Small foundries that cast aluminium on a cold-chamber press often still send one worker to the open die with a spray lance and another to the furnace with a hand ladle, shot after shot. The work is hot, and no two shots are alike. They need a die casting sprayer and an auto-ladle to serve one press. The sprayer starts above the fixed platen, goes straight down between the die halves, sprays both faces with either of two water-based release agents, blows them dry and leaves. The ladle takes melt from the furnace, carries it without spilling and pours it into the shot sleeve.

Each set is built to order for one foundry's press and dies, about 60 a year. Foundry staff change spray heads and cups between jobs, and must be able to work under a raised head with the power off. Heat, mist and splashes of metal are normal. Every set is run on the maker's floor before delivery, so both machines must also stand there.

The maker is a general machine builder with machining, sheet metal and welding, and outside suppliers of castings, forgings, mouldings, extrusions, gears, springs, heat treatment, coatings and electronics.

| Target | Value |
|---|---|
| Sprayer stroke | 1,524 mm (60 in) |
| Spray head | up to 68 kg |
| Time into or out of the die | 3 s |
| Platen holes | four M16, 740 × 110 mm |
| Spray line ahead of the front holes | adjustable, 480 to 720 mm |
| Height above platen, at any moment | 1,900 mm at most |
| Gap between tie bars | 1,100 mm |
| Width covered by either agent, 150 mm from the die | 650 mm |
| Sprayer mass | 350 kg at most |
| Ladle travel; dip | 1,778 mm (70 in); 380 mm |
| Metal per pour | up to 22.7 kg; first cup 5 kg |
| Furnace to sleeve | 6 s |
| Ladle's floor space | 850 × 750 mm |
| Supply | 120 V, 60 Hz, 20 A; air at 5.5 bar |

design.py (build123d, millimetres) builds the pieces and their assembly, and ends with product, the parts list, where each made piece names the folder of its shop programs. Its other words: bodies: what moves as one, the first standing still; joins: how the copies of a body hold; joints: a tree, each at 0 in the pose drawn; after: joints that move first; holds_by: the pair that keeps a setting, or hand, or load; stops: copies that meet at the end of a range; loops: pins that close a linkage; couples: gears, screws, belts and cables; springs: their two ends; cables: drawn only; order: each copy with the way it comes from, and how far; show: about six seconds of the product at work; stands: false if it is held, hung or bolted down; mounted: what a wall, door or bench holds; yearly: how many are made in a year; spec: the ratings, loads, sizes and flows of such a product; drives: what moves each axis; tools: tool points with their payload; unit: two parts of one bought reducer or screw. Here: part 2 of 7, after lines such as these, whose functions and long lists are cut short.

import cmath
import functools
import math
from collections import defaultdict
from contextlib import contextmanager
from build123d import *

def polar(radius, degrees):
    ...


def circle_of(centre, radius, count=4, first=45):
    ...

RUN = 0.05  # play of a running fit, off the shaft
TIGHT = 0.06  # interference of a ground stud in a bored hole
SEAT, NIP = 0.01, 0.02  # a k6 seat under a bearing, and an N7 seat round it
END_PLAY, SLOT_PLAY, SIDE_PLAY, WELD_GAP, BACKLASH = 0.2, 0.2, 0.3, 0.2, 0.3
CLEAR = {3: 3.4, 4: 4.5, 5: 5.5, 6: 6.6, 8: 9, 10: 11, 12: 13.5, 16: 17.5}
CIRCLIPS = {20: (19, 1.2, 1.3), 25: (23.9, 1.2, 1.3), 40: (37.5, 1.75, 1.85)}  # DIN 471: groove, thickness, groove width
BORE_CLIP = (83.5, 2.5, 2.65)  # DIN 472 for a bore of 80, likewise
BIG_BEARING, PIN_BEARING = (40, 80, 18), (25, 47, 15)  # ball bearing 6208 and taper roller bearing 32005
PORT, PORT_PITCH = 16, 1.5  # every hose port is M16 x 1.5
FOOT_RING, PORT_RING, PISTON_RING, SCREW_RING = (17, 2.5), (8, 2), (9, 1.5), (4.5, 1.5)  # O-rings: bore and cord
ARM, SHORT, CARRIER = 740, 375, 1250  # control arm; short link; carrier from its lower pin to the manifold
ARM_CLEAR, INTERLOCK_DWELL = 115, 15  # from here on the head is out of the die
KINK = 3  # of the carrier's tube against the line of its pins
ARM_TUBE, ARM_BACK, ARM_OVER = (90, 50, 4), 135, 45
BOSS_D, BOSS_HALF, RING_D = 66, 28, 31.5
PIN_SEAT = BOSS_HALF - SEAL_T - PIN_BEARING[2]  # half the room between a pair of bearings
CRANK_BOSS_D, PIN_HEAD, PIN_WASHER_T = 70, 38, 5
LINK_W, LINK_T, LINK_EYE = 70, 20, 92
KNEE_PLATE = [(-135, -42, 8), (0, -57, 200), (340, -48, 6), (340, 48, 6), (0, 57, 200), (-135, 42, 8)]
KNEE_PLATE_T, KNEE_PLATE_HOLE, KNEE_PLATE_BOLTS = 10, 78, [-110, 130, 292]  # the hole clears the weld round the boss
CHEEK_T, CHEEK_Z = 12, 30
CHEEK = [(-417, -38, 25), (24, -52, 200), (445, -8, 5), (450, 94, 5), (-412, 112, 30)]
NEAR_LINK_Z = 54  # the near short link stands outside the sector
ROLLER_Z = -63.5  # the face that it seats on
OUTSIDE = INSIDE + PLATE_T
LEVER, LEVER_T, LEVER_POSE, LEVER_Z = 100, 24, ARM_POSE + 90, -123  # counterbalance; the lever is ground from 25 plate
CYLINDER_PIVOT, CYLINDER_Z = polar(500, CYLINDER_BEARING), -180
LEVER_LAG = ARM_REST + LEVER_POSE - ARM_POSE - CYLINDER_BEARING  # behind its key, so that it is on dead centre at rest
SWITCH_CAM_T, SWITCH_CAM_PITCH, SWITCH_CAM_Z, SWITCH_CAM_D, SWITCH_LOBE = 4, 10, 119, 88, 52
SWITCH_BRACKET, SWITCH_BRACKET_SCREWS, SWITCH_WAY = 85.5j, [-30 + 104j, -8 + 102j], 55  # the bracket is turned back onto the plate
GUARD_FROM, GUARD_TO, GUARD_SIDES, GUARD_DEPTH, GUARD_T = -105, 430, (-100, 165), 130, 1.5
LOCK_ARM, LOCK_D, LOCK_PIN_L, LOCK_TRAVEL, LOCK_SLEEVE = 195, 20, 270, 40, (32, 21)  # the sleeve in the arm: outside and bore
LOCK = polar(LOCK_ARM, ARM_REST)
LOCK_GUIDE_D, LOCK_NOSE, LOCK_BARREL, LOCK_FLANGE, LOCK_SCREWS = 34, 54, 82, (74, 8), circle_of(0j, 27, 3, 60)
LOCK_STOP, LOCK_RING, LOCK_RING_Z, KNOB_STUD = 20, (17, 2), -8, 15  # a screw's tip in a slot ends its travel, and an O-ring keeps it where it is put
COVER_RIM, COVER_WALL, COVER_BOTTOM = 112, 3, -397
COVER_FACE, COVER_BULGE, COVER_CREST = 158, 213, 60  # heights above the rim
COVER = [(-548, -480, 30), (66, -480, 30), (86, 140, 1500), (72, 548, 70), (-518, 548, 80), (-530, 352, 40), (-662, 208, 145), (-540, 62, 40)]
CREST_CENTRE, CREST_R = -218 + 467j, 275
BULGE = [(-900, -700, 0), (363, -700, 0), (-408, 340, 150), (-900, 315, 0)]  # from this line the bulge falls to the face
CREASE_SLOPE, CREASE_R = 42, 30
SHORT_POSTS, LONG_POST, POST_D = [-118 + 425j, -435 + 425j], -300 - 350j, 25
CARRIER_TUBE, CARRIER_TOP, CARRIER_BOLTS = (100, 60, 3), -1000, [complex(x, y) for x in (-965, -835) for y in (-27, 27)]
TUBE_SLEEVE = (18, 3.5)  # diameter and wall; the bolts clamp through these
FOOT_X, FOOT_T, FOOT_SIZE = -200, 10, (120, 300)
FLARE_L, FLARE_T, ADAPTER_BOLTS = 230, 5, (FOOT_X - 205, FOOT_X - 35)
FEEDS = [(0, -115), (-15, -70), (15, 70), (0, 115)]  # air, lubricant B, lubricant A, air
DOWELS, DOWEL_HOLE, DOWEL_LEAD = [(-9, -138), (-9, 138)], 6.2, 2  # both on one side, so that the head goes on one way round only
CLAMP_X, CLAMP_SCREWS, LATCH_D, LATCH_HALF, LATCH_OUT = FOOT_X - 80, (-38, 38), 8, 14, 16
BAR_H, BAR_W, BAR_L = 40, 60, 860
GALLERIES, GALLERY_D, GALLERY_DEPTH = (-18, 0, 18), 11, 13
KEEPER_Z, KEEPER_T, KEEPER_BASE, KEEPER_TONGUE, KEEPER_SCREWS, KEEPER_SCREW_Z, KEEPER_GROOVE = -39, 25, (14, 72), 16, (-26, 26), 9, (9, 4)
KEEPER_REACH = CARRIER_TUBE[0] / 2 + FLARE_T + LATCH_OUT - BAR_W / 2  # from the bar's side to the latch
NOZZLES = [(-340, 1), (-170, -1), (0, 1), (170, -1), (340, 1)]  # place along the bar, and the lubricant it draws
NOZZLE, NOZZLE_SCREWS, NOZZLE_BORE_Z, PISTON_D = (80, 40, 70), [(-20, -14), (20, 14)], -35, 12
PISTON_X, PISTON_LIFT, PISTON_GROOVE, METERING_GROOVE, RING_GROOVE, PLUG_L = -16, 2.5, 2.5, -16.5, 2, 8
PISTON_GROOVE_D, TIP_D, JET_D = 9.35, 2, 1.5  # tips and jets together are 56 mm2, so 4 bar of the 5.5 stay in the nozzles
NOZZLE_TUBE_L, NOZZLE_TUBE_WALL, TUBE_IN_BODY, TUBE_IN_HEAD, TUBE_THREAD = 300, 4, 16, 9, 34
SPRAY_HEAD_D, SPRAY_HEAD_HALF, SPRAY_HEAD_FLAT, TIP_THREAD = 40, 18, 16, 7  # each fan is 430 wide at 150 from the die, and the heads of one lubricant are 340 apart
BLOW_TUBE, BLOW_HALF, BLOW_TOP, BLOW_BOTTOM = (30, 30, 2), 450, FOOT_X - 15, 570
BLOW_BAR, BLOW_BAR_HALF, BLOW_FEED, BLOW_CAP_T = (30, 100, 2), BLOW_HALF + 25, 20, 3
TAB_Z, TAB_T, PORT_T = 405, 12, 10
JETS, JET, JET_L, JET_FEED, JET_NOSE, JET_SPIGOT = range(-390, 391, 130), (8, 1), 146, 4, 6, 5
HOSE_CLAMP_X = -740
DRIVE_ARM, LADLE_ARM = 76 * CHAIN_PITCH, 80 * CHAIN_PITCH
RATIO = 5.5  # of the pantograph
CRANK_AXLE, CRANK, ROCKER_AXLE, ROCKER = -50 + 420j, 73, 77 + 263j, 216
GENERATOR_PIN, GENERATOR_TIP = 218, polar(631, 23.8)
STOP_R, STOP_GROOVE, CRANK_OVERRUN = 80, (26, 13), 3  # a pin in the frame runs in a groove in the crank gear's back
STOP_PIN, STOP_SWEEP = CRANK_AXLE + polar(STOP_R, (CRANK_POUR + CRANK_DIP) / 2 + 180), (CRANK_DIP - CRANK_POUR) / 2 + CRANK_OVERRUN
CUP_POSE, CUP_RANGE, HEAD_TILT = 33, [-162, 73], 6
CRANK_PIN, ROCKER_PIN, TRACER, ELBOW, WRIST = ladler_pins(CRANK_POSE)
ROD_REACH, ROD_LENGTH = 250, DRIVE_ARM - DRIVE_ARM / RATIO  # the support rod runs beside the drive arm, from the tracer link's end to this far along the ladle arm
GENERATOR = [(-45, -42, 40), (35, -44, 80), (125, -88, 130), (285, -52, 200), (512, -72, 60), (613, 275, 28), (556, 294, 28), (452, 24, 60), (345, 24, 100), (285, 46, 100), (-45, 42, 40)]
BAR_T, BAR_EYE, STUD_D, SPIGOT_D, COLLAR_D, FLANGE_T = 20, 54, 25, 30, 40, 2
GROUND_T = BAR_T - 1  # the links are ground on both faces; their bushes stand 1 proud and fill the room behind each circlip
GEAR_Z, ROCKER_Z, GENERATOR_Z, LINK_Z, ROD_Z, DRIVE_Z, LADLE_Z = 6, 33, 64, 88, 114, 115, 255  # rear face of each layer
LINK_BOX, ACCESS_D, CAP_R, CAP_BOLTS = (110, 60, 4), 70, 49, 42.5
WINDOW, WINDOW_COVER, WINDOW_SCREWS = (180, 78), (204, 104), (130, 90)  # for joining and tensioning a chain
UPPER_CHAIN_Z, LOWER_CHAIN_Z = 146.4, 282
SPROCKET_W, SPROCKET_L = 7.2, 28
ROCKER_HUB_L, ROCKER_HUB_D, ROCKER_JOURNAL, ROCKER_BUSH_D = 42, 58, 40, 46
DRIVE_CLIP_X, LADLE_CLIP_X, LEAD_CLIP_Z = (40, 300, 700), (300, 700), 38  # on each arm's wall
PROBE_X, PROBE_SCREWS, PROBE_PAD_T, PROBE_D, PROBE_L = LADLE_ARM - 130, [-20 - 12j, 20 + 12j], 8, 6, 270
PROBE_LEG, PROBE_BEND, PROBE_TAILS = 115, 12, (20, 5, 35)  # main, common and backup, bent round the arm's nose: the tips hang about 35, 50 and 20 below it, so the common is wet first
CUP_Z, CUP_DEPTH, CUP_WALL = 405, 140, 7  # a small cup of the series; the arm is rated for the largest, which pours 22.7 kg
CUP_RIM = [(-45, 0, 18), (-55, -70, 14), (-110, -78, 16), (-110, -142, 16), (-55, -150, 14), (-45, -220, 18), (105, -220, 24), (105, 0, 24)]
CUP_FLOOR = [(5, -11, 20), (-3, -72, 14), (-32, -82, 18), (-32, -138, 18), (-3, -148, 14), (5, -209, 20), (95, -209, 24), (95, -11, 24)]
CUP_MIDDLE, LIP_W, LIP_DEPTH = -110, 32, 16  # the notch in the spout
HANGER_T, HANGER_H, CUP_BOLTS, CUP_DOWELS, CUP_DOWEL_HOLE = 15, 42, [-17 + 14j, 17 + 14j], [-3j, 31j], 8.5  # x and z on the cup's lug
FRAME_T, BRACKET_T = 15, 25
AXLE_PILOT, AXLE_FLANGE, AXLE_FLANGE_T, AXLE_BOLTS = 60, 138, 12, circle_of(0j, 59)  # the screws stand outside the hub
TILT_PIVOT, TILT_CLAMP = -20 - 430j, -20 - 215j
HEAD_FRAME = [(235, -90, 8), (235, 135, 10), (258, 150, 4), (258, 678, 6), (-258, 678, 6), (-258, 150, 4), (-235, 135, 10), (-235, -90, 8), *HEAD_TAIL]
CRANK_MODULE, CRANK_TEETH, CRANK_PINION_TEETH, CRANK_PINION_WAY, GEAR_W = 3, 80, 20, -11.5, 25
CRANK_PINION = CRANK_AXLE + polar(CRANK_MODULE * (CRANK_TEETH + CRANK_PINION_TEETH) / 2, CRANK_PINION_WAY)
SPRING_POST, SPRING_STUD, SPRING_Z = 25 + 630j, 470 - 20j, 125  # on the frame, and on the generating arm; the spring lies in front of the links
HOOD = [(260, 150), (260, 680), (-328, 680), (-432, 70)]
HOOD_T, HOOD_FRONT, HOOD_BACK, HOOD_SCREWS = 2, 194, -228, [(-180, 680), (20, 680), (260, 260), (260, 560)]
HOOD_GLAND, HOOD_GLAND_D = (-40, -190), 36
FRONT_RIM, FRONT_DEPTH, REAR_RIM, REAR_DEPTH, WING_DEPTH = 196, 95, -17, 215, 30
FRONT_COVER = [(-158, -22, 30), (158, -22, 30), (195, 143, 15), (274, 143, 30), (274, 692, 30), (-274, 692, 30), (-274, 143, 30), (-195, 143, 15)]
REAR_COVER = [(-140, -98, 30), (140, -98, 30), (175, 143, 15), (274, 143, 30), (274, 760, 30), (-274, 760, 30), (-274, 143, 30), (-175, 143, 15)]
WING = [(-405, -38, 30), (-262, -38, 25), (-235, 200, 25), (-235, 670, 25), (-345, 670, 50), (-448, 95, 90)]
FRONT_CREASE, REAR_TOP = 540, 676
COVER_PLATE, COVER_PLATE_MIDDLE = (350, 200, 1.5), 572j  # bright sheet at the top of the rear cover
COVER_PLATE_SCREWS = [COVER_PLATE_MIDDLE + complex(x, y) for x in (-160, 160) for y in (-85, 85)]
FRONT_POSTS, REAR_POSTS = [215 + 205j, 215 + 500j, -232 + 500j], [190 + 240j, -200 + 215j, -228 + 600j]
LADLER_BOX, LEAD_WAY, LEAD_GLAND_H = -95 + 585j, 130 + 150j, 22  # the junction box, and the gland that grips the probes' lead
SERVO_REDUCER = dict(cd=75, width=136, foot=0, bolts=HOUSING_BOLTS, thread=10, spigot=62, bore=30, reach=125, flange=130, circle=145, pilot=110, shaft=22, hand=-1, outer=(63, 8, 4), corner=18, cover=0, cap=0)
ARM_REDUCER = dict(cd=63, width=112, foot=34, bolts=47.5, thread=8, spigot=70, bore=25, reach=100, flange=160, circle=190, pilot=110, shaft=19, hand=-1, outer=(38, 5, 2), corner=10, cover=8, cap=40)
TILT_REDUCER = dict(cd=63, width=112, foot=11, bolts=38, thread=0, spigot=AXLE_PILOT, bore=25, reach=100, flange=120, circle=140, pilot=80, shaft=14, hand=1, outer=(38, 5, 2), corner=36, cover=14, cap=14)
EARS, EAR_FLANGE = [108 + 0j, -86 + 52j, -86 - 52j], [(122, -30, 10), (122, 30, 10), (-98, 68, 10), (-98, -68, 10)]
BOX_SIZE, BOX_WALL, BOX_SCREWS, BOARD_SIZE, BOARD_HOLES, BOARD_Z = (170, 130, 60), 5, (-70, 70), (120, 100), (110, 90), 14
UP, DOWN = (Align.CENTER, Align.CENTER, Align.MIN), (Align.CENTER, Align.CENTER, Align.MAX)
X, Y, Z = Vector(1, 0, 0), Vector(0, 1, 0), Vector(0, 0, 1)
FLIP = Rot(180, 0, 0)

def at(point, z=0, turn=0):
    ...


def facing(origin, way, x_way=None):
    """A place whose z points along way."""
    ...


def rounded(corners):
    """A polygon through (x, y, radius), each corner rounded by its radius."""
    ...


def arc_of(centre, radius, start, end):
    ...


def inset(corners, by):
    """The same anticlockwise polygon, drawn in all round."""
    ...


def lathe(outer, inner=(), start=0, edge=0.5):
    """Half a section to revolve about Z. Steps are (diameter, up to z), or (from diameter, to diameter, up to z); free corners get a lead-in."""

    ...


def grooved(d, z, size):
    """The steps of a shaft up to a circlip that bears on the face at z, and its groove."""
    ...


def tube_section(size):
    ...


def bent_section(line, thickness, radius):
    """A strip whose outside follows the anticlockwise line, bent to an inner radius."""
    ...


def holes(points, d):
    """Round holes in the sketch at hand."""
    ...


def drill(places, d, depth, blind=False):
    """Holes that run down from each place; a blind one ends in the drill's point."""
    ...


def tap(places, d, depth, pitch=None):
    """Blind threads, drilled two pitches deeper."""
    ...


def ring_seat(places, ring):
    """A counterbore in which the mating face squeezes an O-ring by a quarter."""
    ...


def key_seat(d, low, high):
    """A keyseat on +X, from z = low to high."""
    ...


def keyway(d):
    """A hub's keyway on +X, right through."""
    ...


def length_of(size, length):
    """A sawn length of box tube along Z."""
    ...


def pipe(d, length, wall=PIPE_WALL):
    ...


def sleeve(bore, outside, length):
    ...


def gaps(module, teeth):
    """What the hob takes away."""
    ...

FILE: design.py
def make_knee_plate():
    """One on each side makes a fork round the main link's knee, where it is bent most."""
    with BuildPart() as plate:
        with BuildSketch():
            add(rounded(KNEE_PLATE))
            holes([0], KNEE_PLATE_HOLE)
            holes(KNEE_PLATE_BOLTS, CLEAR[10])
        extrude(amount=KNEE_PLATE_T)
    return plate.part


def make_roller_post():
    """The follower's plain shank sits in the reamed mouth of the thread."""
    end = -ROLLER_Z - LINK_T / 2
    with BuildPart() as post:
        revolve(lathe([(SPIGOT_D - WELD_GAP, 0), (COLLAR_D, end)], start=-LINK_T), Axis.Z)
        tap([Pos(0, 0, end)], 20, 44, 1.5)
    return post.part


def make_short_link():
    with BuildPart() as link:
        with BuildSketch():
            with Locations((SHORT / 2, 0)):
                SlotCenterToCenter(SHORT, LINK_W)
            holes([0], 50)
            holes([SHORT], STUD_D)
        extrude(amount=CHEEK_T)
    return link.part


def headed_pin(grip):
    """Its locknut clamps links, spacers and inner rings together."""
    with BuildPart() as pin:
        revolve(lathe([(16, -grip - 2), (13, 2 - grip), (STUD_D - SEAT, 0), (PIN_HEAD, 7)], start=-grip - 26), Axis.Z)
    return pin.part


def make_carrier_pin():
    return headed_pin(2 * (CHEEK_Z + CHEEK_T))


def make_knee_pin():
    return headed_pin(CHEEK_Z + NEAR_LINK_Z + 2 * CHEEK_T)


def make_pin_washer():
    return pipe(PIN_HEAD, PIN_WASHER_T, (PIN_HEAD - 17) / 2)


def make_knee_sleeve():
    return sleeve(STUD_D, RING_D, NEAR_LINK_Z - BOSS_HALF)


def make_pin_sleeve():
    """Faced to suit its pair of bearings, so that the pin's nut leaves them 0.05 of end play at most."""
    return sleeve(STUD_D, RING_D, 2 * PIN_SEAT)


def make_pin_spacer():
    return pipe(RING_D, CHEEK_Z - BOSS_HALF, (RING_D - STUD_D - END_PLAY) / 2)


def make_carrier_cheek():
    with BuildPart() as cheek:
        with BuildSketch():
            add(rounded(CHEEK))
            holes([0, -SHORT], STUD_D)
            holes([CARRIER + p * polar(1, -KINK) for p in CARRIER_BOLTS], CLEAR[10])
        extrude(amount=CHEEK_T)
    return cheek.part


def make_carrier_tube():
    with BuildPart() as tube:
        extrude(facing((CARRIER_TOP, 0, 0), X, Y) * tube_section(CARRIER_TUBE), FOOT_X - CARRIER_TOP)
        drill([at(p, CHEEK_Z) for p in CARRIER_BOLTS + [HOSE_CLAMP_X]], TUBE_SLEEVE[0], CARRIER_TUBE[1])
        drill([facing((x, CARRIER_TUBE[0] / 2, 0), Y) for x in ADAPTER_BOLTS], TUBE_SLEEVE[0], CARRIER_TUBE[0])
    return tube.part


def make_tube_sleeve():
    return pipe(TUBE_SLEEVE[0], CARRIER_TUBE[1], TUBE_SLEEVE[1])


def make_adapter_sleeve():
    return pipe(TUBE_SLEEVE[0], CARRIER_TUBE[0], TUBE_SLEEVE[1])


# ---------------------------------------------------------------- Counterbalance and switches
def make_balance_lever():
    with BuildPart() as lever:
        with BuildSketch():
            add(rounded([(-38, -42, 36), (LEVER + 28, -26, 24), (LEVER + 28, 26, 24), (-38, 42, 36)]), rotation=-LEVER_LAG)
            holes([0], 40)
            holes([polar(LEVER, -LEVER_LAG)], SPIGOT_D)
        extrude(amount=LEVER_T)
        keyway(40)
    return lever.part


def stud(spigot, collar, journal):
    """Pressed in up to its collar; the link runs on the journal, behind a circlip."""
    clip = collar + journal + END_PLAY
    with BuildPart() as pin:
        revolve(lathe([(SPIGOT_D + TIGHT, 0), (COLLAR_D, collar), *grooved(STUD_D - RUN, clip, STUD_D), (STUD_D - RUN, clip + 4.3)], start=-spigot), Axis.Z)
    return pin.part


def make_lever_stud():
    return stud(LEVER_T, LEVER_Z - LEVER_T - CYLINDER_Z - 14, 28)


def make_cylinder_post():
    collar = -OUTSIDE - CYLINDER_Z - 14
    clip = collar + 28 + END_PLAY
    with BuildPart() as post:
        revolve(lathe([(50, 30), (COLLAR_D, collar), *grooved(STUD_D - RUN, clip, STUD_D), (STUD_D - RUN, clip + 4.3)]), Axis.Z)
        tap([FLIP], 16, 24)
    return post.part


def make_lock_sleeve():
    half = ARM_TUBE[1] / 2
    with BuildPart() as ring:
        revolve(lathe([(LOCK_SLEEVE[0], half)], [(LOCK_SLEEVE[1], half)], start=-half, edge=1), Axis.Z)
    return ring.part


LOCK_STOP_SCREW = facing((LOCK_GUIDE_D / 2, 0, LOCK_STOP), X)
LOCK_SLOT = (LOCK_D, LOCK_STOP - 2.5, LOCK_STOP + LOCK_TRAVEL + 2.5)


def lock_guide_blank():
    flange, thick = LOCK_FLANGE
    with BuildPart() as blank:
        revolve(lathe([(LOCK_GUIDE_D - RUN, 0), (flange, thick), (LOCK_GUIDE_D, LOCK_BARREL)], [(LOCK_D, LOCK_BARREL)], start=-LOCK_NOSE, edge=1), Axis.Z)
    return blank.part


def make_lock_guide():
    """Its nose reaches in as far as the links allow, and leaves the pin 21 to the arm."""
    with BuildPart() as guide:
        add(lock_guide_blank())
        drill([at(p, LOCK_FLANGE[1]) for p in LOCK_SCREWS], CLEAR[8], LOCK_FLANGE[1])
        drill([LOCK_STOP_SCREW], 5, LOCK_GUIDE_D / 2)
    return guide.part


def make_lock_pin():
    d, end = LOCK_D - 2 * RUN, LOCK_PIN_L - LOCK_NOSE
    with BuildPart() as pin:
        revolve(lathe([(d - 3, d, 3 - LOCK_NOSE), (d, LOCK_RING_Z), (LOCK_RING[0] - 0.2, LOCK_RING_Z + 2.65), (d, end)], start=-LOCK_NOSE, edge=0.5), Axis.Z)
        key_seat(*LOCK_SLOT)
        tap([Pos(0, 0, end)], 10, KNOB_STUD + 3)
    return pin.part


def make_switch_cam():
    with BuildPart() as cam:
        with BuildSketch():
            Circle(SWITCH_CAM_D / 2)
            with Locations((SWITCH_LOBE - 16, 0)):
                Circle(16)
            holes([0], 40.4)
        extrude(amount=SWITCH_CAM_T)
    return cam.part


def make_interlock_cam():
    """Its lobe dwells under the switch for as long as the head is out of the die, up to the stop."""
    with BuildPart() as cam:
        with BuildSketch():
            Circle(SWITCH_CAM_D / 2)
            SlotArc(arc_of(0j, SWITCH_LOBE - 16, -INTERLOCK_DWELL, 0), 32)
            holes([0], 40.4)
        extrude(amount=SWITCH_CAM_T)
    return cam.part


def make_cam_spacer():
    return pipe(56, SWITCH_CAM_PITCH - SWITCH_CAM_T, (56 - 40.4) / 2)


def make_cam_clamp():
    with BuildPart() as disc:
        with BuildSketch():
            Circle(28)
            holes([0], CLEAR[10])
        extrude(amount=6)
    return disc.part


SWITCH_PLACES = [(x, SWITCH_CAM_Z + SWITCH_CAM_T / 2 + SWITCH_CAM_PITCH * k) for k, x in enumerate((-9, 9, -9))]  # rest, above the die, press interlock


def make_switch_bracket():
    top = 52
    with BuildPart() as bracket:
        extrude(facing((-42, 0, 0), X, Y) * bent_section([(0, top), (0, 0), (40, 0)], 4, 4), 74, dir=X)
        drill([facing((x, 4, z - OUTSIDE), Y) for x, z in SWITCH_PLACES], 8, 4)  # M8 x 1
        drill([at(p - SWITCH_BRACKET, 4) for p in SWITCH_BRACKET_SCREWS], CLEAR[6], 4)
    return bracket.part


def make_motor_guard():
    left, right = GUARD_SIDES
    bend = 2 * GUARD_T + 0.5  # the walls stop short of each other's bends
    with BuildPart() as guard:
        sides = bent_section([(right, -GUARD_DEPTH), (right, 0), (left, 0), (left, -GUARD_DEPTH)], GUARD_T, GUARD_T)
        extrude(facing((GUARD_FROM + bend, 0, 0), X, Y) * sides, GUARD_TO - GUARD_FROM - 2 * bend, dir=X)
        ends = bent_section([(GUARD_TO, -GUARD_DEPTH), (GUARD_TO, 0), (GUARD_FROM, 0), (GUARD_FROM, -GUARD_DEPTH)], GUARD_T, GUARD_T)
        extrude(facing((0, left + bend, 0), -Y, X) * ends, right - left - 2 * bend, dir=Y)
        drill([at(p) for p in circle_of(0j, SERVO_REDUCER["outer"][0])], CLEAR[8], GUARD_T)
    return guard.part


# ---------------------------------------------------------------- Spray head
def make_flare_plate():
    half = FOOT_SIZE[1] / 2 - 5
    with BuildPart() as plate:
        with BuildSketch():
            add(rounded([(0, -half, 0), (0, half, 0), (-15, half, 5), (-FLARE_L, 24, 5), (-FLARE_L, -24, 5), (-15, -half, 5)]))
            holes([complex(CLAMP_X - FOOT_X, y) for y in CLAMP_SCREWS], 5)
            holes([x - FOOT_X for x in ADAPTER_BOLTS], CLEAR[10])
        extrude(amount=FLARE_T)
    return plate.part


def make_carrier_foot():
    """With the two flare plates it makes the adapter, which is faced after welding and bolted to the tube."""
    with BuildPart() as foot:
        with BuildSketch():
            RectangleRounded(*FOOT_SIZE, 6)
            holes([complex(*p) for p in FEEDS], PORT)
        extrude(amount=FOOT_T)
        with Locations([Pos(*p) * FLIP for p in DOWELS]):
            CounterSinkHole(DOWEL_HOLE / 2, DOWEL_HOLE / 2 + DOWEL_LEAD, FOOT_T, 90)
    return foot.part


def nozzle_holes():
    """Under the bar: each nozzle's air port, lubricant port and screws."""
    air = [complex(0, y) for y, _ in NOZZLES]
    lube = [complex(side * GALLERIES[2], y) for y, side in NOZZLES]
    return air, lube, [complex(x, y + dy) for y, _ in NOZZLES for x, dy in NOZZLE_SCREWS]


def manifold_section():
    with BuildSketch() as section:
        with Locations((0, -BAR_H / 2)):
            Rectangle(BAR_W, BAR_H)
        holes([complex(x, -GALLERY_DEPTH) for x in GALLERIES], GALLERY_D)
    return section.sketch


KEEPERS = [Rot(0, 0, turn) * Pos(BAR_W / 2, 0, KEEPER_Z) for turn in (0, 180)]


def keeper_screws(x):
    return [facing((x, y, KEEPER_SCREW_Z), X) for y in KEEPER_SCREWS]


def make_latch_keeper():
    """Its tongue reaches out under the toggle clamp, whose U-bolt pulls straight up in the groove."""
    (base, wide), tip = KEEPER_BASE, KEEPER_REACH + 13
    half = [(0, -wide / 2, 2), (base, -wide / 2, 3), (base, -KEEPER_TONGUE / 2, 4), (tip, -KEEPER_TONGUE / 2, 3)]
    with BuildPart() as keeper:
        with BuildSketch():
            add(rounded(half + [(x, -y, r) for x, y, r in half[::-1]]))
        extrude(amount=KEEPER_T)
        with Locations((KEEPER_REACH, 0, 0)):
            Box(KEEPER_GROOVE[0], wide, KEEPER_GROOVE[1], align=UP, mode=Mode.SUBTRACT)
        drill(keeper_screws(base), CLEAR[8], base)
    return keeper.part


def make_manifold_bar():
    air, lube, screws = nozzle_holes()
    under = lambda points: [at(p, -BAR_H) * FLIP for p in points]
    with BuildPart() as bar:
        extrude(facing((0, BAR_L / 2, 0), -Y, X) * manifold_section(), BAR_L)
        drill([facing((x, side * BAR_L / 2, -GALLERY_DEPTH), side * Y) for x in GALLERIES for side in (1, -1)], 12, 11)  # M12 x 1 plugs
        drill([Pos(*p) for p in FEEDS], 8.5, GALLERY_DEPTH, blind=True)
        ring_seat([Pos(*p) for p in FEEDS], FOOT_RING)
        drill([Pos(*p) for p in DOWELS], 6, 7.5, blind=True)
        drill(under(air), 6.5, BAR_H - GALLERY_DEPTH)
        drill(under(lube), 4, BAR_H - GALLERY_DEPTH)
        tap(under(screws), 5, 12.5)
        tap(under([TAB_Z * 1j, -TAB_Z * 1j]), 8, 15)
        tap([keeper * place for keeper in KEEPERS for place in keeper_screws(0)], 8, 18)
    return bar.part


def make_nozzle_body():
    """Air runs down the middle and lifts the piston."""
    half, high = NOZZLE[0] / 2, NOZZLE[2]
    metering, piston = [[facing((side * half, 0, NOZZLE_BORE_Z), side * X)] for side in (1, -1)]
    with BuildPart() as body:
        Box(*NOZZLE, align=DOWN)
        drill([Pos()], 6, high)
        tap([Pos(0, 0, -high) * FLIP], PORT, TUBE_IN_BODY + 2.5, PORT_PITCH)
        drill([Pos(GALLERIES[2], 0)], 4, -NOZZLE_BORE_Z)
        ring_seat([Pos(), Pos(GALLERIES[2], 0)], PORT_RING)
        drill(metering, 3, half - 5)
        drill(metering, 7, 27, blind=True)
        tap(metering, 10, 9, 1)  # wide enough for the O-ring to pass
        drill(piston, 6.5, half + 6, blind=True)  # its point is the needle's seat
        drill(piston, PISTON_D, 33, blind=True)
        tap(piston, PORT, PLUG_L + 2.5, PORT_PITCH)
        drill([facing((PISTON_X - 12, NOZZLE[1] / 2, NOZZLE_BORE_Z), Y)], 2.5, NOZZLE[1] / 2)  # vent behind the piston
        drill([Pos(*p) for p in NOZZLE_SCREWS], CLEAR[5], high)
    return body.part


SPRING_ROOM = NOZZLE[0] / 2 - PLUG_L + PISTON_X


def make_nozzle_piston():
    """Its spring seats it with 20 N against 3.4 N of lubricant; air at 4 bar lifts it with 42 N, until its stem meets the plug. Its O-ring is squeezed 12 %."""
    land = PISTON_D - RUN
    with BuildPart() as piston:
        revolve(lathe([(6, 0), (land, PISTON_GROOVE), (PISTON_GROOVE_D, PISTON_GROOVE + RING_GROOVE), (land, 7), (4, 22), (4, 1.5, 24.5)], start=PISTON_LIFT - SPRING_ROOM, edge=0.45), Axis.Z)
    return piston.part


def make_metering_screw():
    """Its O-ring seals it and keeps its setting."""
    with BuildPart() as screw:
        revolve(lathe([(1.5, 4, -25.5), (4, -18.5), (6.7, METERING_GROOVE), (4.6, METERING_GROOVE + RING_GROOVE), (6.7, -6), (10, 1), (8.4, 3), (15, 8)], start=-29, edge=0.4), Axis.Z)
    return screw.part


def make_nozzle_tube():
    return pipe(PORT, NOZZLE_TUBE_L, NOZZLE_TUBE_WALL)


HEAD_PORT, TIP_PORTS = facing((SPRAY_HEAD_FLAT, 0, 0), X), [turn * Pos(0, 0, SPRAY_HEAD_HALF) for turn in (Rot(), FLIP)]


def spray_head_blank():
    with BuildPart() as blank:
        revolve(lathe([(SPRAY_HEAD_D, SPRAY_HEAD_HALF)], [(6, SPRAY_HEAD_HALF)], start=-SPRAY_HEAD_HALF), Axis.Z)
    return blank.part


def make_spray_head():
    """One tip toward each die half. It is turned on its tube to aim it, and a nut locks it against the flat."""
    with BuildPart() as head:
        add(spray_head_blank())
        split(bisect_by=Plane(HEAD_PORT), keep=Keep.BOTTOM)
        tap([HEAD_PORT], PORT, TUBE_IN_HEAD + 2.5, PORT_PITCH)
        tap(TIP_PORTS, 10, TIP_THREAD + 1.5, 1)
    return head.part


def make_blow_upright():
    return length_of(BLOW_TUBE, BLOW_BOTTOM - BLOW_TOP - BLOW_BAR[0] / 2)


def make_blow_bar():
    """A flat box that feeds all jets alike; each upright stands over a hole in its top."""
    high, wide, wall = BLOW_BAR
    with BuildPart() as tube:
        extrude(tube_section(BLOW_BAR), BLOW_BAR_HALF, both=True)
        drill([facing((0, wide / 2, z), Y) for z in JETS], JET[0] + 0.1, wide)
        drill([facing((-high / 2, 0, side * BLOW_HALF), -X) for side in (1, -1)], BLOW_FEED, wall)
    return tube.part


def make_blow_cap():
    high, wide, wall = BLOW_BAR
    with BuildPart() as cap:
        with BuildSketch():
            RectangleRounded(high - wall, wide - wall, wall)
        extrude(amount=BLOW_CAP_T)
    return cap.part


def make_blow_tube():
    """Air enters by the cross hole inside the bar, which has seven times the area of the two jets."""
    with BuildPart() as tube:
        add(pipe(JET[0], JET_L, JET[1]))
        drill([facing((JET[0] / 2, 0, JET_L / 2), X)], JET_FEED, JET[0])
    return tube.part


def make_blow_jet():
    """Brazed into each end of a blow tube: the whole pressure falls across its bore, for a sonic jet of about 1 N."""
    with BuildPart() as jet:
        revolve(lathe([(JET[0] - 2 * JET[1] - 0.1, 0), (JET[0], 2), (JET[0], 4, JET_NOSE)], [(JET_D, JET_NOSE)], start=-JET_SPIGOT, edge=0.3), Axis.Z)
    return jet.part


def end_block(size, port):
    with BuildPart() as block:
        with BuildSketch():
            RectangleRounded(size, size, 3)
            if port:
                holes([0], PORT)
        extrude(amount=PORT_T)
    return block.part


def make_blow_inlet():
    return end_block(BLOW_TUBE[0] + 3, True)


def make_blow_tab():
    """Its fork is welded round the upright."""
    root, gap = BLOW_HALF - BLOW_TUBE[0] / 2 - TAB_Z, (BLOW_TUBE[0] + WELD_GAP) / 2
    prong = [(root, gap, 0), (root + 18, gap, 0), (root + 18, 27, 4), (-14, 27, 6)]
    with BuildPart() as tab:
        with BuildSketch():
            add(rounded(prong + [(x, -y, r) for x, y, r in prong[::-1]]))
            holes([0], CLEAR[8])
        extrude(amount=TAB_T)
    return tab.part


DRAFT = math.tan(math.radians(3))
COVER_EDGE = 14  # outer radius where walls and faces meet


def tray(corners, depth, wall, low):
    """A drafted body from z = low up to depth, less wall all round."""
    with BuildPart() as body:
        loft([Pos(0, 0, z) * rounded(inset(corners, wall + z * DRAFT)) for z in (low, depth - wall)], ruled=True)
    return body.part


def soften(body, radius):
    """Rounds the outer edges of a drafted body, but not those of its underside."""
    low, ridges = body.bounding_box().min.Z, []
    for edge in body.edges():
        middle = edge @ 0.5
        normals = [f.normal_at(middle) for f in body.faces() if edge in f.edges()]
        if middle.Z > low + 1 and len(normals) == 2 and normals[0].get_angle(normals[1]) > 8 and not body.is_inside(middle + (normals[0] - normals[1]).normalized()):
            ridges.append(edge)
    return body.fillet(radius, ridges)


@functools.cache
def sprayer_cover_form(wall, low=-20):
    """The near cover's outside, or with a wall the tool that it is drawn over."""
    fall = math.tan(math.radians(CREASE_SLOPE))
    line = inset(BULGE, wall * math.tan(math.radians(CREASE_SLOPE / 2)))
    with BuildPart() as form:
        loft([Pos(0, 0, z - wall) * rounded(inset(line, (z - COVER_BULGE) / fall)) for z in (COVER_FACE, COVER_BULGE)], ruled=True)
        with Locations((0, 0, COVER_FACE - wall)):
            Box(2600, 2600, 300, align=DOWN)
        for z, radius in ((COVER_BULGE, CREASE_R - wall), (COVER_FACE, CREASE_R + wall)):
            level = form.edges().filter_by(Plane.XY).filter_by_position(Axis.Z, z - wall - 0.1, z - wall + 0.1)
            fillet(level.filter_by_position(Axis.Y, -600, 500).filter_by_position(Axis.X, -800, 800), radius)
        add(tray(COVER, COVER_BULGE + 20, wall, low), mode=Mode.INTERSECT)
    with BuildPart() as crest:
        with Locations(at(CREST_CENTRE, low)):
            Cone(CREST_R - wall - low * DRAFT, CREST_R - wall - (COVER_CREST - wall) * DRAFT, COVER_CREST - wall - low, align=UP)
        fillet(crest.edges().group_by(Axis.Z)[-1], COVER_EDGE - wall)
    return soften(form.part.solid(), COVER_EDGE - wall) + crest.part


def shell_of(form, low_y, high_y, screws):
    """The skin over a form, trimmed at the rim and at its open end."""
    with BuildPart() as cover:
        add(form(0))
        add(form(COVER_WALL, -25), mode=Mode.SUBTRACT)
        with Locations((0, (low_y + high_y) / 2, 0)):
            Box(2000, high_y - low_y, 400, align=UP, mode=Mode.INTERSECT)
        drill([at(p, 300) for p in screws], CLEAR[8], 300)
    return cover.part


@functools.cache
def make_near_cover():
    return shell_of(sprayer_cover_form, COVER_BOTTOM, 1000, SHORT_POSTS + [LONG_POST])


def make_far_cover():
    with BuildPart() as cover:
        add(mirror(make_near_cover(), Plane.XY, mode=Mode.PRIVATE))
        drill([at(LOCK, -300) * FLIP], LOCK_D + 5, 300)  # for the parking pin
    return cover.part


def cover_post(length):
    with BuildPart() as post:
        revolve(lathe([(POST_D, length)]), Axis.Z)
        tap([FLIP], 10, 18)  # for a steel stud
        tap([Pos(0, 0, length)], 8, 16)
    return post.part


def make_short_cover_post():
    return cover_post(COVER_RIM + COVER_FACE - COVER_WALL - OUTSIDE)


def make_long_cover_post():
    return cover_post(COVER_RIM + COVER_BULGE - COVER_WALL - OUTSIDE)


# ---------------------------------------------------------------- Ladler head


def make_head_frame():
    with BuildPart() as frame:
        with BuildSketch():
            add(rounded(HEAD_FRAME))
            holes([TILT_PIVOT], 20.2)
            SlotArc(arc_of(TILT_PIVOT, abs(TILT_CLAMP - TILT_PIVOT), 90 - HEAD_TILT, 90 + HEAD_TILT), 20.5, mode=Mode.SUBTRACT)
            holes([0j], AXLE_PILOT)
            holes([CRANK_PINION], ARM_REDUCER["spigot"])
            holes([CRANK_AXLE, ROCKER_AXLE, SPRING_POST, STOP_PIN], STUD_D)
            holes(circle_of(CRANK_PINION, ARM_REDUCER["bolts"]), CLEAR[8])
            holes([-p.conjugate() for p in EARS], 8)
            holes(FRONT_POSTS + REAR_POSTS + AXLE_BOLTS, 10)
            holes([LADLER_BOX + x for x in BOX_SCREWS], 6)
            holes([LEAD_WAY], PORT)
        extrude(amount=FRAME_T)
        tap([facing((x, y, FRAME_T / 2), way) for (x, y), way in hood_screws(HOOD_T)], 6, 13)
    return frame.part


def hood_screws(depth=0):
    """Each screw's place in the hood's top or side, depth below its outer face, and the way its head faces."""
    return [((x, y - depth), Y) if y == HOOD[1][1] else ((x - depth, y), X) for x, y in HOOD_SCREWS]


ARM_MOTOR_AXIS = (CRANK_PINION.real + ARM_REDUCER["cd"], -FRAME_T - ARM_REDUCER["foot"] - ARM_REDUCER["width"] / 2)


def make_hood():
    top, side = HOOD[1][1], HOOD[1][0] - 6
    with BuildPart() as hood:
        extrude(Pos(0, 0, -FRAME_T) * bent_section(HOOD, HOOD_T, 2), HOOD_FRONT + FRAME_T, dir=Z)
        with Locations(((side - 268) / 2, top - HOOD_T / 2, -FRAME_T)):
            Box(side + 268, HOOD_T, -FRAME_T - HOOD_BACK, align=DOWN)  # roof over the motors
        drill([facing((ARM_MOTOR_AXIS[0], top, ARM_MOTOR_AXIS[1]), Y)], 166, HOOD_T)
        drill([facing((HOOD_GLAND[0], top, HOOD_GLAND[1]), Y)], HOOD_GLAND_D, HOOD_T)
        drill([facing((x, y, -FRAME_T / 2), way) for (x, y), way in hood_screws()], CLEAR[6], HOOD_T)
    return hood.part


def ladler_cover_form(corners, wing, depth, wall, low, crease=None):
    with BuildPart() as form:
        add(tray(corners, depth, wall, low))
        if crease:
            slope = math.radians(20)
            split(bisect_by=Plane(Vector(0, crease, depth) - Vector(0, math.sin(slope), math.cos(slope)) * wall, z_dir=(0, -math.sin(slope), -math.cos(slope))))
    return soften(form.part.solid(), COVER_EDGE - wall) + soften(tray(wing, WING_DEPTH, wall, low).solid(), COVER_EDGE - wall)


def mirrored(corners):
    return [(-x, y, r) for x, y, r in corners[::-1]]

@functools.cache
def front_cover_form(wall, low=-20):
    return ladler_cover_form(FRONT_COVER, WING, FRONT_DEPTH, wall, low, FRONT_CREASE)


@functools.cache
def rear_cover_form(wall, low=-20):
    return ladler_cover_form(REAR_COVER, mirrored(WING), REAR_DEPTH, wall, low)


def make_front_cover():
    return shell_of(front_cover_form, -200, 1000, FRONT_POSTS)


def make_rear_cover():
    with BuildPart() as cover:
        add(shell_of(rear_cover_form, -200, REAR_TOP, [-p.conjugate() for p in REAR_POSTS]))
        drill([at(p, REAR_DEPTH) for p in COVER_PLATE_SCREWS], CLEAR[4], COVER_WALL)
    return cover.part


def make_cover_plate():
    with BuildPart() as plate:
        with BuildSketch():
            with Locations(at(COVER_PLATE_MIDDLE)):
                RectangleRounded(*COVER_PLATE[:2], 5)
            holes(COVER_PLATE_SCREWS, CLEAR[4])
        extrude(amount=COVER_PLATE[2])
    return plate.part


def make_front_cover_post():
    return cover_post(FRONT_RIM + FRONT_DEPTH - COVER_WALL)


def make_rear_cover_post():
    return cover_post(-FRAME_T - REAR_RIM + REAR_DEPTH - COVER_WALL)


SPRING_EYE = CRANK_PIN + SPRING_STUD * (ROCKER_PIN - CRANK_PIN) / GENERATOR_PIN
SPRING_D, SPRING_WIRE, SPRING_HOOK, SPRING_COILS, SPRING_FREE = 64, 10, 15.5, 48, 561
SPRING_L = abs(SPRING_EYE - SPRING_POST) - 2 * SPRING_HOOK
HOOK_SEAT = [(30, SPRING_Z - 6), (20, SPRING_Z + 6), (30, SPRING_Z + 11)]


def make_balance_spring():
    """13.5 N/mm: it pulls 0.25 kN at the pour and 2.1 kN at the dip, where it takes 95 N m off the crank; the drive is then left 205 N m at most either way."""
    return pipe(SPRING_D, SPRING_L, SPRING_WIRE)


def make_spring_post():
    return axle((COLLAR_D, SPRING_Z - 40), *HOOK_SEAT)


def make_spring_stud():
    face = GENERATOR_Z + GROUND_T
    with BuildPart() as pin:
        revolve(lathe([(SPIGOT_D + TIGHT, 0), (COLLAR_D, 8), *[(d, z - face) for d, z in HOOK_SEAT]], start=-GROUND_T), Axis.Z)
    return pin.part


CRANK_HUB_L, GEAR_TOOLING = 42, circle_of(0j, 105, 3, 60)


def axle(*journal):
    """A locknut behind the frame draws its wide collar onto the plate."""
    with BuildPart() as shaft:
        revolve(lathe([(20, -FRAME_T - 2), (16.4, 2 - FRAME_T), (STUD_D - SEAT, 0), (70, GEAR_Z - 1), *journal], start=-FRAME_T - 30, edge=0.6), Axis.Z)
    return shaft.part


def make_crank_axle():
    clip = GEAR_Z + CRANK_HUB_L
    return axle((50, GEAR_Z), *grooved(40 + SEAT, clip, 40), (40 - SEAT, clip + 6))


ROCKER_HUB_Z, ROCKER_CLIP = ROCKER_Z + BAR_T - ROCKER_HUB_L, ROCKER_Z + BAR_T + FLANGE_T + END_PLAY


def make_rocker_axle():
    """5.8 kN at 65 from its shoulder bend the journal with 60 MPa."""
    journal = ROCKER_JOURNAL - RUN
    return axle((BAR_EYE, ROCKER_HUB_Z - FLANGE_T), *grooved(journal, ROCKER_CLIP, ROCKER_JOURNAL), (journal, ROCKER_CLIP + 6))


def crank_gear_blank():
    _, seat, width = BIG_BEARING
    with BuildPart() as blank:
        revolve(lathe([(CRANK_MODULE * (CRANK_TEETH + 2), GEAR_W), (104, CRANK_HUB_L)], [(seat - NIP, width), (70, CRANK_HUB_L - width), (seat - NIP, CRANK_HUB_L)]), Axis.Z)
    return blank.part


def make_crank_gear():
    with BuildPart() as gear:
        add(crank_gear_blank())
        extrude(gaps(CRANK_MODULE, CRANK_TEETH), GEAR_W, dir=Z, mode=Mode.SUBTRACT)
        with BuildSketch():
            SlotArc(arc_of(0j, STOP_R, 180 - STOP_SWEEP, 180 + STOP_SWEEP), STOP_GROOVE[0])
        extrude(amount=STOP_GROOVE[1], mode=Mode.SUBTRACT)
        drill([Pos(CRANK, 0, GEAR_W)], SPIGOT_D, GEAR_W)
        drill([at(p, GEAR_W) for p in GEAR_TOOLING], CLEAR[8], GEAR_W)  # they hold it for boring
    return gear.part


def reducer_depth(size):
    return size["foot"] + size["width"]


PINION_SEAT, SHAFT_TAIL, MAGNET_H = (-110, -60), 5, 5  # a shaft's tail stands out of its reducer and carries the encoder's magnet


def crank_pinion_blank():
    back = -FRAME_T - reducer_depth(ARM_REDUCER)
    with BuildPart() as blank:
        revolve(lathe([*grooved(25, back - CIRCLIPS[25][2], 25), (25, -FRAME_T), (34, GEAR_Z - 1), (CRANK_MODULE * (CRANK_PINION_TEETH + 2), GEAR_Z + GEAR_W)], start=back - SHAFT_TAIL), Axis.Z)
        tap([Pos(0, 0, back - SHAFT_TAIL) * FLIP], 6, 12)
    return blank.part


def make_crank_pinion():
    with BuildPart() as pinion:
        add(crank_pinion_blank())
        extrude(Pos(0, 0, GEAR_Z - 1) * gaps(CRANK_MODULE, CRANK_PINION_TEETH), GEAR_W + 1, dir=Z, mode=Mode.SUBTRACT)
        key_seat(25, *PINION_SEAT)
    return pinion.part


def make_crank_stud():
    return stud(GEAR_W, GENERATOR_Z - FLANGE_T - GEAR_Z - GEAR_W, BAR_T + FLANGE_T)


def make_rocker_stud():
    return stud(GROUND_T, GENERATOR_Z - FLANGE_T - ROCKER_Z - GROUND_T, BAR_T + FLANGE_T)


def make_tracer_stud():
    return stud(GROUND_T, LINK_Z - FLANGE_T - GENERATOR_Z - GROUND_T, BAR_T + FLANGE_T)


def make_rod_stud():
    return stud(GROUND_T, ROD_Z - FLANGE_T - LINK_Z - GROUND_T, BAR_T + FLANGE_T)


BUSH_D, BAR_WIDE, TOOLING_HOLES = 32, 48, [60 + 0j, 400 - 22j, 533 + 135j]


def make_rocker():
    with BuildPart() as rocker:
        with BuildSketch():
            with Locations((ROCKER / 2, 0)):
                SlotCenterToCenter(ROCKER, BAR_EYE)
            Circle(ROCKER_HUB_D / 2 + 14)
            holes([0], ROCKER_HUB_D)
            holes([ROCKER], SPIGOT_D)
        extrude(amount=GROUND_T)
    return rocker.part


def make_rocker_hub():
    with BuildPart() as hub:
        revolve(lathe([(ROCKER_HUB_D + 10, ROCKER_HUB_L - BAR_T), (ROCKER_HUB_D - WELD_GAP, ROCKER_HUB_L)], [(ROCKER_BUSH_D, ROCKER_HUB_L)]), Axis.Z)
    return hub.part


def make_generating_arm():
    with BuildPart() as arm:
        with BuildSketch():
            add(rounded(GENERATOR))
            holes([0, GENERATOR_PIN], BUSH_D)
            holes([GENERATOR_TIP, SPRING_STUD], SPIGOT_D)
            holes(TOOLING_HOLES, CLEAR[8])  # they hold it for boring
        extrude(amount=GROUND_T)
    return arm.part


def make_tracer_link():
    """It swings on the drive arm; the generating arm's stud drives it part of the way along, and its end carries the support rod."""
    with BuildPart() as link:
        with BuildSketch():
            with Locations((ROD_REACH / 2, 0)):
                SlotCenterToCenter(ROD_REACH, BAR_EYE)
            holes([0, LADLE_ARM / RATIO], BUSH_D)
            holes([ROD_REACH], SPIGOT_D)
        extrude(amount=GROUND_T)
    return link.part


def make_support_rod():
    with BuildPart() as rod:
        with BuildSketch():
            with Locations((ROD_LENGTH / 2, 0)):
                SlotCenterToCenter(ROD_LENGTH, BAR_WIDE)
            holes([0, ROD_LENGTH], BUSH_D)
        extrude(amount=GROUND_T)
    return rod.part


# ---------------------------------------------------------------- Ladler arms: a chain runs inside each
def cap_screws(centre):
    return circle_of(centre, CAP_BOLTS, 2, 90)


def window_screws(centre):
    return [centre + complex(x * WINDOW_SCREWS[0] / 2, y * WINDOW_SCREWS[1] / 2) for x in (1, -1) for y in (1, -1)]


def arm_cheek(length, post):
    wide, _, wall = LINK_BOX
    with BuildPart() as cheek:
        with BuildSketch():
            with Locations((length / 2, 0)):
                SlotCenterToCenter(length, wide)
                SlotOverall(*WINDOW, mode=Mode.SUBTRACT)
            holes([0, length], ACCESS_D)
            holes([post], COLLAR_D)
            holes(cap_screws(0j) + window_screws(length / 2) + cap_screws(length), 4)
        extrude(amount=wall)
    return cheek.part


def arm_wall(length, clips):
    """y is the height above the arm's rear face. The clips go on either wall, for a left-hand or right-hand machine."""
    _, deep, wall = LINK_BOX
    with BuildPart() as strip:
        with BuildSketch():
            with Locations((length / 2, deep / 2)):
                Rectangle(length, deep - 2 * wall)
            holes([complex(x, LEAD_CLIP_Z) for x in clips], 4)
        extrude(amount=wall)
    return strip.part


def make_drive_arm_cheek():
    return arm_cheek(DRIVE_ARM, DRIVE_ARM / RATIO)


def make_drive_arm_wall():
    return arm_wall(DRIVE_ARM, DRIVE_CLIP_X)


def make_ladle_arm_cheek():
    return arm_cheek(LADLE_ARM, ROD_REACH)


def make_ladle_arm_wall():
    return arm_wall(LADLE_ARM, LADLE_CLIP_X)


def make_arm_nose():
    """A rolled strip that closes the round end of an arm."""
    wide, deep, wall = LINK_BOX
    with BuildPart() as nose:
        with BuildSketch():
            Circle(wide / 2)
            Circle(wide / 2 - wall, mode=Mode.SUBTRACT)
            Rectangle(wide, wide, align=(Align.MAX, Align.CENTER), mode=Mode.SUBTRACT)
        extrude(amount=deep - 2 * wall)
    return nose.part


def make_arm_cap():
    with BuildPart() as cap:
        with BuildSketch():
            Circle(CAP_R)
            holes(cap_screws(0j), CLEAR[4])
        extrude(amount=3)
    return cap.part


def make_window_cover():
    with BuildPart() as cover:
        with BuildSketch():
            RectangleRounded(*WINDOW_COVER, 30)
            holes(window_screws(0j), CLEAR[4])
        extrude(amount=3)
    return cover.part


HUB_Z, HUB_D, HUB_LIP, HUB_MOUTH = 22, 96, 6, 8
AXLE_END = UPPER_CHAIN_Z + SPROCKET_W / 2 - SPROCKET_L - FLANGE_T - END_PLAY
ELBOW_HUB_Z = DRIVE_Z + LINK_BOX[1] + 8


def hub_blank(low, high):
    end = high + LINK_BOX[2]
    with BuildPart() as blank:
        revolve(lathe([(HUB_D, high), (ACCESS_D - WELD_GAP, end)], [(BIG_BEARING[1] - NIP, high - HUB_LIP), (56, end)], start=low), Axis.Z)
    return blank.part


def arm_hub(low, high):
    """Two bearings go in from the rear, up to the lip, and a circlip shuts them in; the spigot is welded into the arm."""
    with BuildPart() as hub:
        add(hub_blank(low, high))
        drill([Pos(0, 0, low + HUB_MOUTH)], BORE_CLIP[0], BORE_CLIP[2])
    return hub.part


def make_main_hub():
    return arm_hub(HUB_Z, DRIVE_Z)


def make_elbow_hub():
    return arm_hub(ELBOW_HUB_Z, LADLE_Z)


def make_main_hub_sleeve():
    return sleeve(40, 50, DRIVE_Z - HUB_LIP - HUB_Z - HUB_MOUTH - 2 * BIG_BEARING[2])


def make_elbow_hub_sleeve():
    return sleeve(40, 50, LADLE_Z - HUB_LIP - ELBOW_HUB_Z - HUB_MOUTH - 2 * BIG_BEARING[2])


def make_main_axle():
    with BuildPart() as axle:
        outer = [(AXLE_PILOT - RUN, 0), (AXLE_FLANGE, AXLE_FLANGE_T), (50, HUB_Z + HUB_MOUTH), *grooved(40 + SEAT, DRIVE_Z - HUB_LIP, 40), (40 - SEAT, AXLE_END)]
        revolve(lathe(outer, [(23, AXLE_END - 22), (24, AXLE_END)], start=-10), Axis.Z)
        drill([at(p, AXLE_FLANGE_T) for p in AXLE_BOLTS], CLEAR[10], AXLE_FLANGE_T)
    return axle.part


ELBOW_AXLE_FROM = UPPER_CHAIN_Z - SPROCKET_W / 2 + SPROCKET_L + FLANGE_T + END_PLAY
ELBOW_AXLE_TO = LOWER_CHAIN_Z + SPROCKET_W / 2 - SPROCKET_L - FLANGE_T - END_PLAY


def make_elbow_axle():
    wall = DRIVE_Z + LINK_BOX[1]
    with BuildPart() as axle:
        outer = [(ACCESS_D - WELD_GAP, wall), (HUB_D, wall + 5), (50, ELBOW_HUB_Z + HUB_MOUTH), *grooved(40 + SEAT, LADLE_Z - HUB_LIP, 40), (40 - SEAT, ELBOW_AXLE_TO)]
        revolve(lathe(outer, [(24, ELBOW_AXLE_TO)], start=ELBOW_AXLE_FROM), Axis.Z)
    return axle.part


def arm_post(collar):
    """Welded through both walls of an arm, between the runs of the chain."""
    clip = collar + BAR_T + FLANGE_T + END_PLAY
    with BuildPart() as post:
        revolve(lathe([(COLLAR_D - WELD_GAP, 0), (48, collar), *grooved(STUD_D - RUN, clip, STUD_D), (STUD_D - RUN, clip + 4.3)], start=-LINK_BOX[1] - 4), Axis.Z)
    return post.part


def make_link_post():
    return arm_post(DRIVE_Z - LINK_Z - GROUND_T - FLANGE_T)


def make_rod_post():
    return arm_post(LADLE_Z - ROD_Z - GROUND_T - FLANGE_T)


POUR_FROM = LOWER_CHAIN_Z - SPROCKET_W / 2 + SPROCKET_L + FLANGE_T + END_PLAY
POUR_TO = POUR_FROM + 2 * BAR_T + 2


def make_pour_housing():
    wall = LADLE_Z + LINK_BOX[1]
    with BuildPart() as housing:
        revolve(lathe([(ACCESS_D - WELD_GAP, wall), (HUB_D, wall + 6), (54, POUR_TO)], [(BUSH_D, POUR_TO)], start=POUR_FROM), Axis.Z)
    return housing.part


SHAFT_D = 20


def sprocket_span(plane, hub):
    """From where to where a sprocket with its teeth in that plane sits, its hub to the front (1) or rear (-1)."""
    face = plane - hub * SPROCKET_W / 2
    return sorted((face, face + hub * SPROCKET_L))


def open_seat(plane, hub):
    """The keyseat under a sprocket runs out through the shaft's end."""
    low, high = sprocket_span(plane, hub)
    return (SHAFT_D, low - 9, low + 25) if hub > 0 else (SHAFT_D, high - 25, high + 9)


TILT_SHAFT_SEATS, ELBOW_SHAFT_SEATS = [(25, -100, -50), open_seat(UPPER_CHAIN_Z, -1)], [open_seat(UPPER_CHAIN_Z, 1), open_seat(LOWER_CHAIN_Z, -1)]
POUR_SEAT = open_seat(LOWER_CHAIN_Z, 1)


def make_tilt_shaft():
    back = -FRAME_T - reducer_depth(TILT_REDUCER)
    high = sprocket_span(UPPER_CHAIN_Z, -1)[1]
    with BuildPart() as shaft:
        revolve(lathe([*grooved(25, back - CIRCLIPS[25][2], 25), (25, -FRAME_T), *grooved(SHAFT_D - RUN, high, SHAFT_D), (SHAFT_D - RUN, high + 4)], start=back - SHAFT_TAIL), Axis.Z)
        tap([Pos(0, 0, back - SHAFT_TAIL) * FLIP], 6, 12)
        for seat in TILT_SHAFT_SEATS:
            key_seat(*seat)
    return shaft.part


def make_elbow_shaft():
    low, high = sprocket_span(UPPER_CHAIN_Z, 1)[0], sprocket_span(LOWER_CHAIN_Z, -1)[1]
    d = SHAFT_D - RUN
    with BuildPart() as shaft:
        revolve(lathe([*grooved(d, low - CIRCLIPS[SHAFT_D][2], SHAFT_D), *grooved(d, high, SHAFT_D), (d, high + 4)], start=low - 4), Axis.Z)
        for seat in ELBOW_SHAFT_SEATS:
            key_seat(*seat)
    return shaft.part


def make_pour_shaft():
    low, high = sprocket_span(LOWER_CHAIN_Z, 1)
    collar = POUR_TO + FLANGE_T + END_PLAY
    with BuildPart() as shaft:
        revolve(lathe([*grooved(SHAFT_D - RUN, low - CIRCLIPS[SHAFT_D][2], SHAFT_D), (SHAFT_D - RUN, high), (STUD_D - 2 * RUN, collar), (COLLAR_D + 4, HANGER_Z), (SPIGOT_D - WELD_GAP, HANGER_Z + HANGER_T + 8)], start=low - 4), Axis.Z)  # twice the play in the bushes, since it runs hot
        key_seat(*POUR_SEAT)
    return shaft.part


def make_probe_pad():
    with BuildPart() as pad:
        with BuildSketch():
            RectangleRounded(70, 44, 4)
            holes(PROBE_SCREWS, 6)
        extrude(amount=PROBE_PAD_T)
    return pad.part


def make_probe():
    with BuildPart() as rod:
        with BuildLine(Plane.XZ) as path:
            FilletPolyline((0, 0), (0, PROBE_L), (PROBE_LEG, PROBE_L), radius=PROBE_BEND)
        with BuildSketch():
            Circle(PROBE_D / 2)
        sweep(path=path.line)
    return rod.part


LUG_T, LUG_L, LUG_HALF, LUG_STOCK, SLOPED = 18, 26, 32, 4, 1.08  # a sloping wall is wider across
HANGER_Z = CUP_Z - LUG_L - HANGER_T
RIBS = {0: 50, 22: 70}  # x and depth: they carry the lug's moment down the wall


def cup_body(wall, above=0):
    """The cup's outside, or with a wall its hollow."""
    between = lambda share: [tuple(a + (b - a) * share for a, b in zip(top, low)) for top, low in zip(CUP_RIM, CUP_FLOOR)]
    with BuildPart() as body:
        loft([Pos(0, 0, z) * rounded(inset(between(-z / CUP_DEPTH), SLOPED * wall)) for z in (wall - CUP_DEPTH, above)], ruled=True)
        fillet(body.edges().group_by(Axis.Z)[0], 14 - wall)
    return body.part


def cup_pattern():
    with BuildPart() as cup:
        add(cup_body(0))
        lug = [(-LUG_HALF, -8, 3), (LUG_HALF, -8, 3), (LUG_HALF, LUG_L + LUG_STOCK, 4), (-LUG_HALF, LUG_L + LUG_STOCK, 4)]
        loft([Pos(0, 0, z) * rounded(inset(lug, -z * DRAFT)) for z in (-LUG_T, 0)], ruled=True)
        fillet([e for e in cup.edges(Select.NEW) if e.center().Z < -1], 3)
        for x, depth in RIBS.items():
            loft([Pos(x, 0, z) * rounded([(-half, -25, 2.5), (half, -25, 2.5), (half, y, 2.5), (-half, y, 2.5)]) for z, half, y in ((-depth, 3, -14), (2 - LUG_T, 5, LUG_L - 6))], ruled=True)
            fillet(cup.edges(Select.NEW), 2)
        ear = [(x, max(y, -CUP_WALL), r) for x, y, r in lug]
        loft([Pos(0, 0, z) * rounded(inset(ear, z * DRAFT / 2)) for z in (0, HANGER_H)], ruled=True)
    return cup.part


def cup_notch(low, high):
    """What the core takes out of the spout's tip, from z = low to high."""
    tip = CUP_RIM[2][0]
    outline = [(tip - 15, CUP_MIDDLE - LIP_W / 2, 3), (tip + 40, CUP_MIDDLE - LIP_W / 2, 3), (tip + 40, CUP_MIDDLE + LIP_W / 2, 3), (tip - 15, CUP_MIDDLE + LIP_W / 2, 3)]
    with BuildPart() as notch:
        loft([Pos(0, 0, z) * rounded(inset(outline, abs(z) * DRAFT)) for z in (low, high)], ruled=True)
    return notch.part


def on_lug(points):
    return [facing((p.real, LUG_L, p.imag), Y) for p in points]
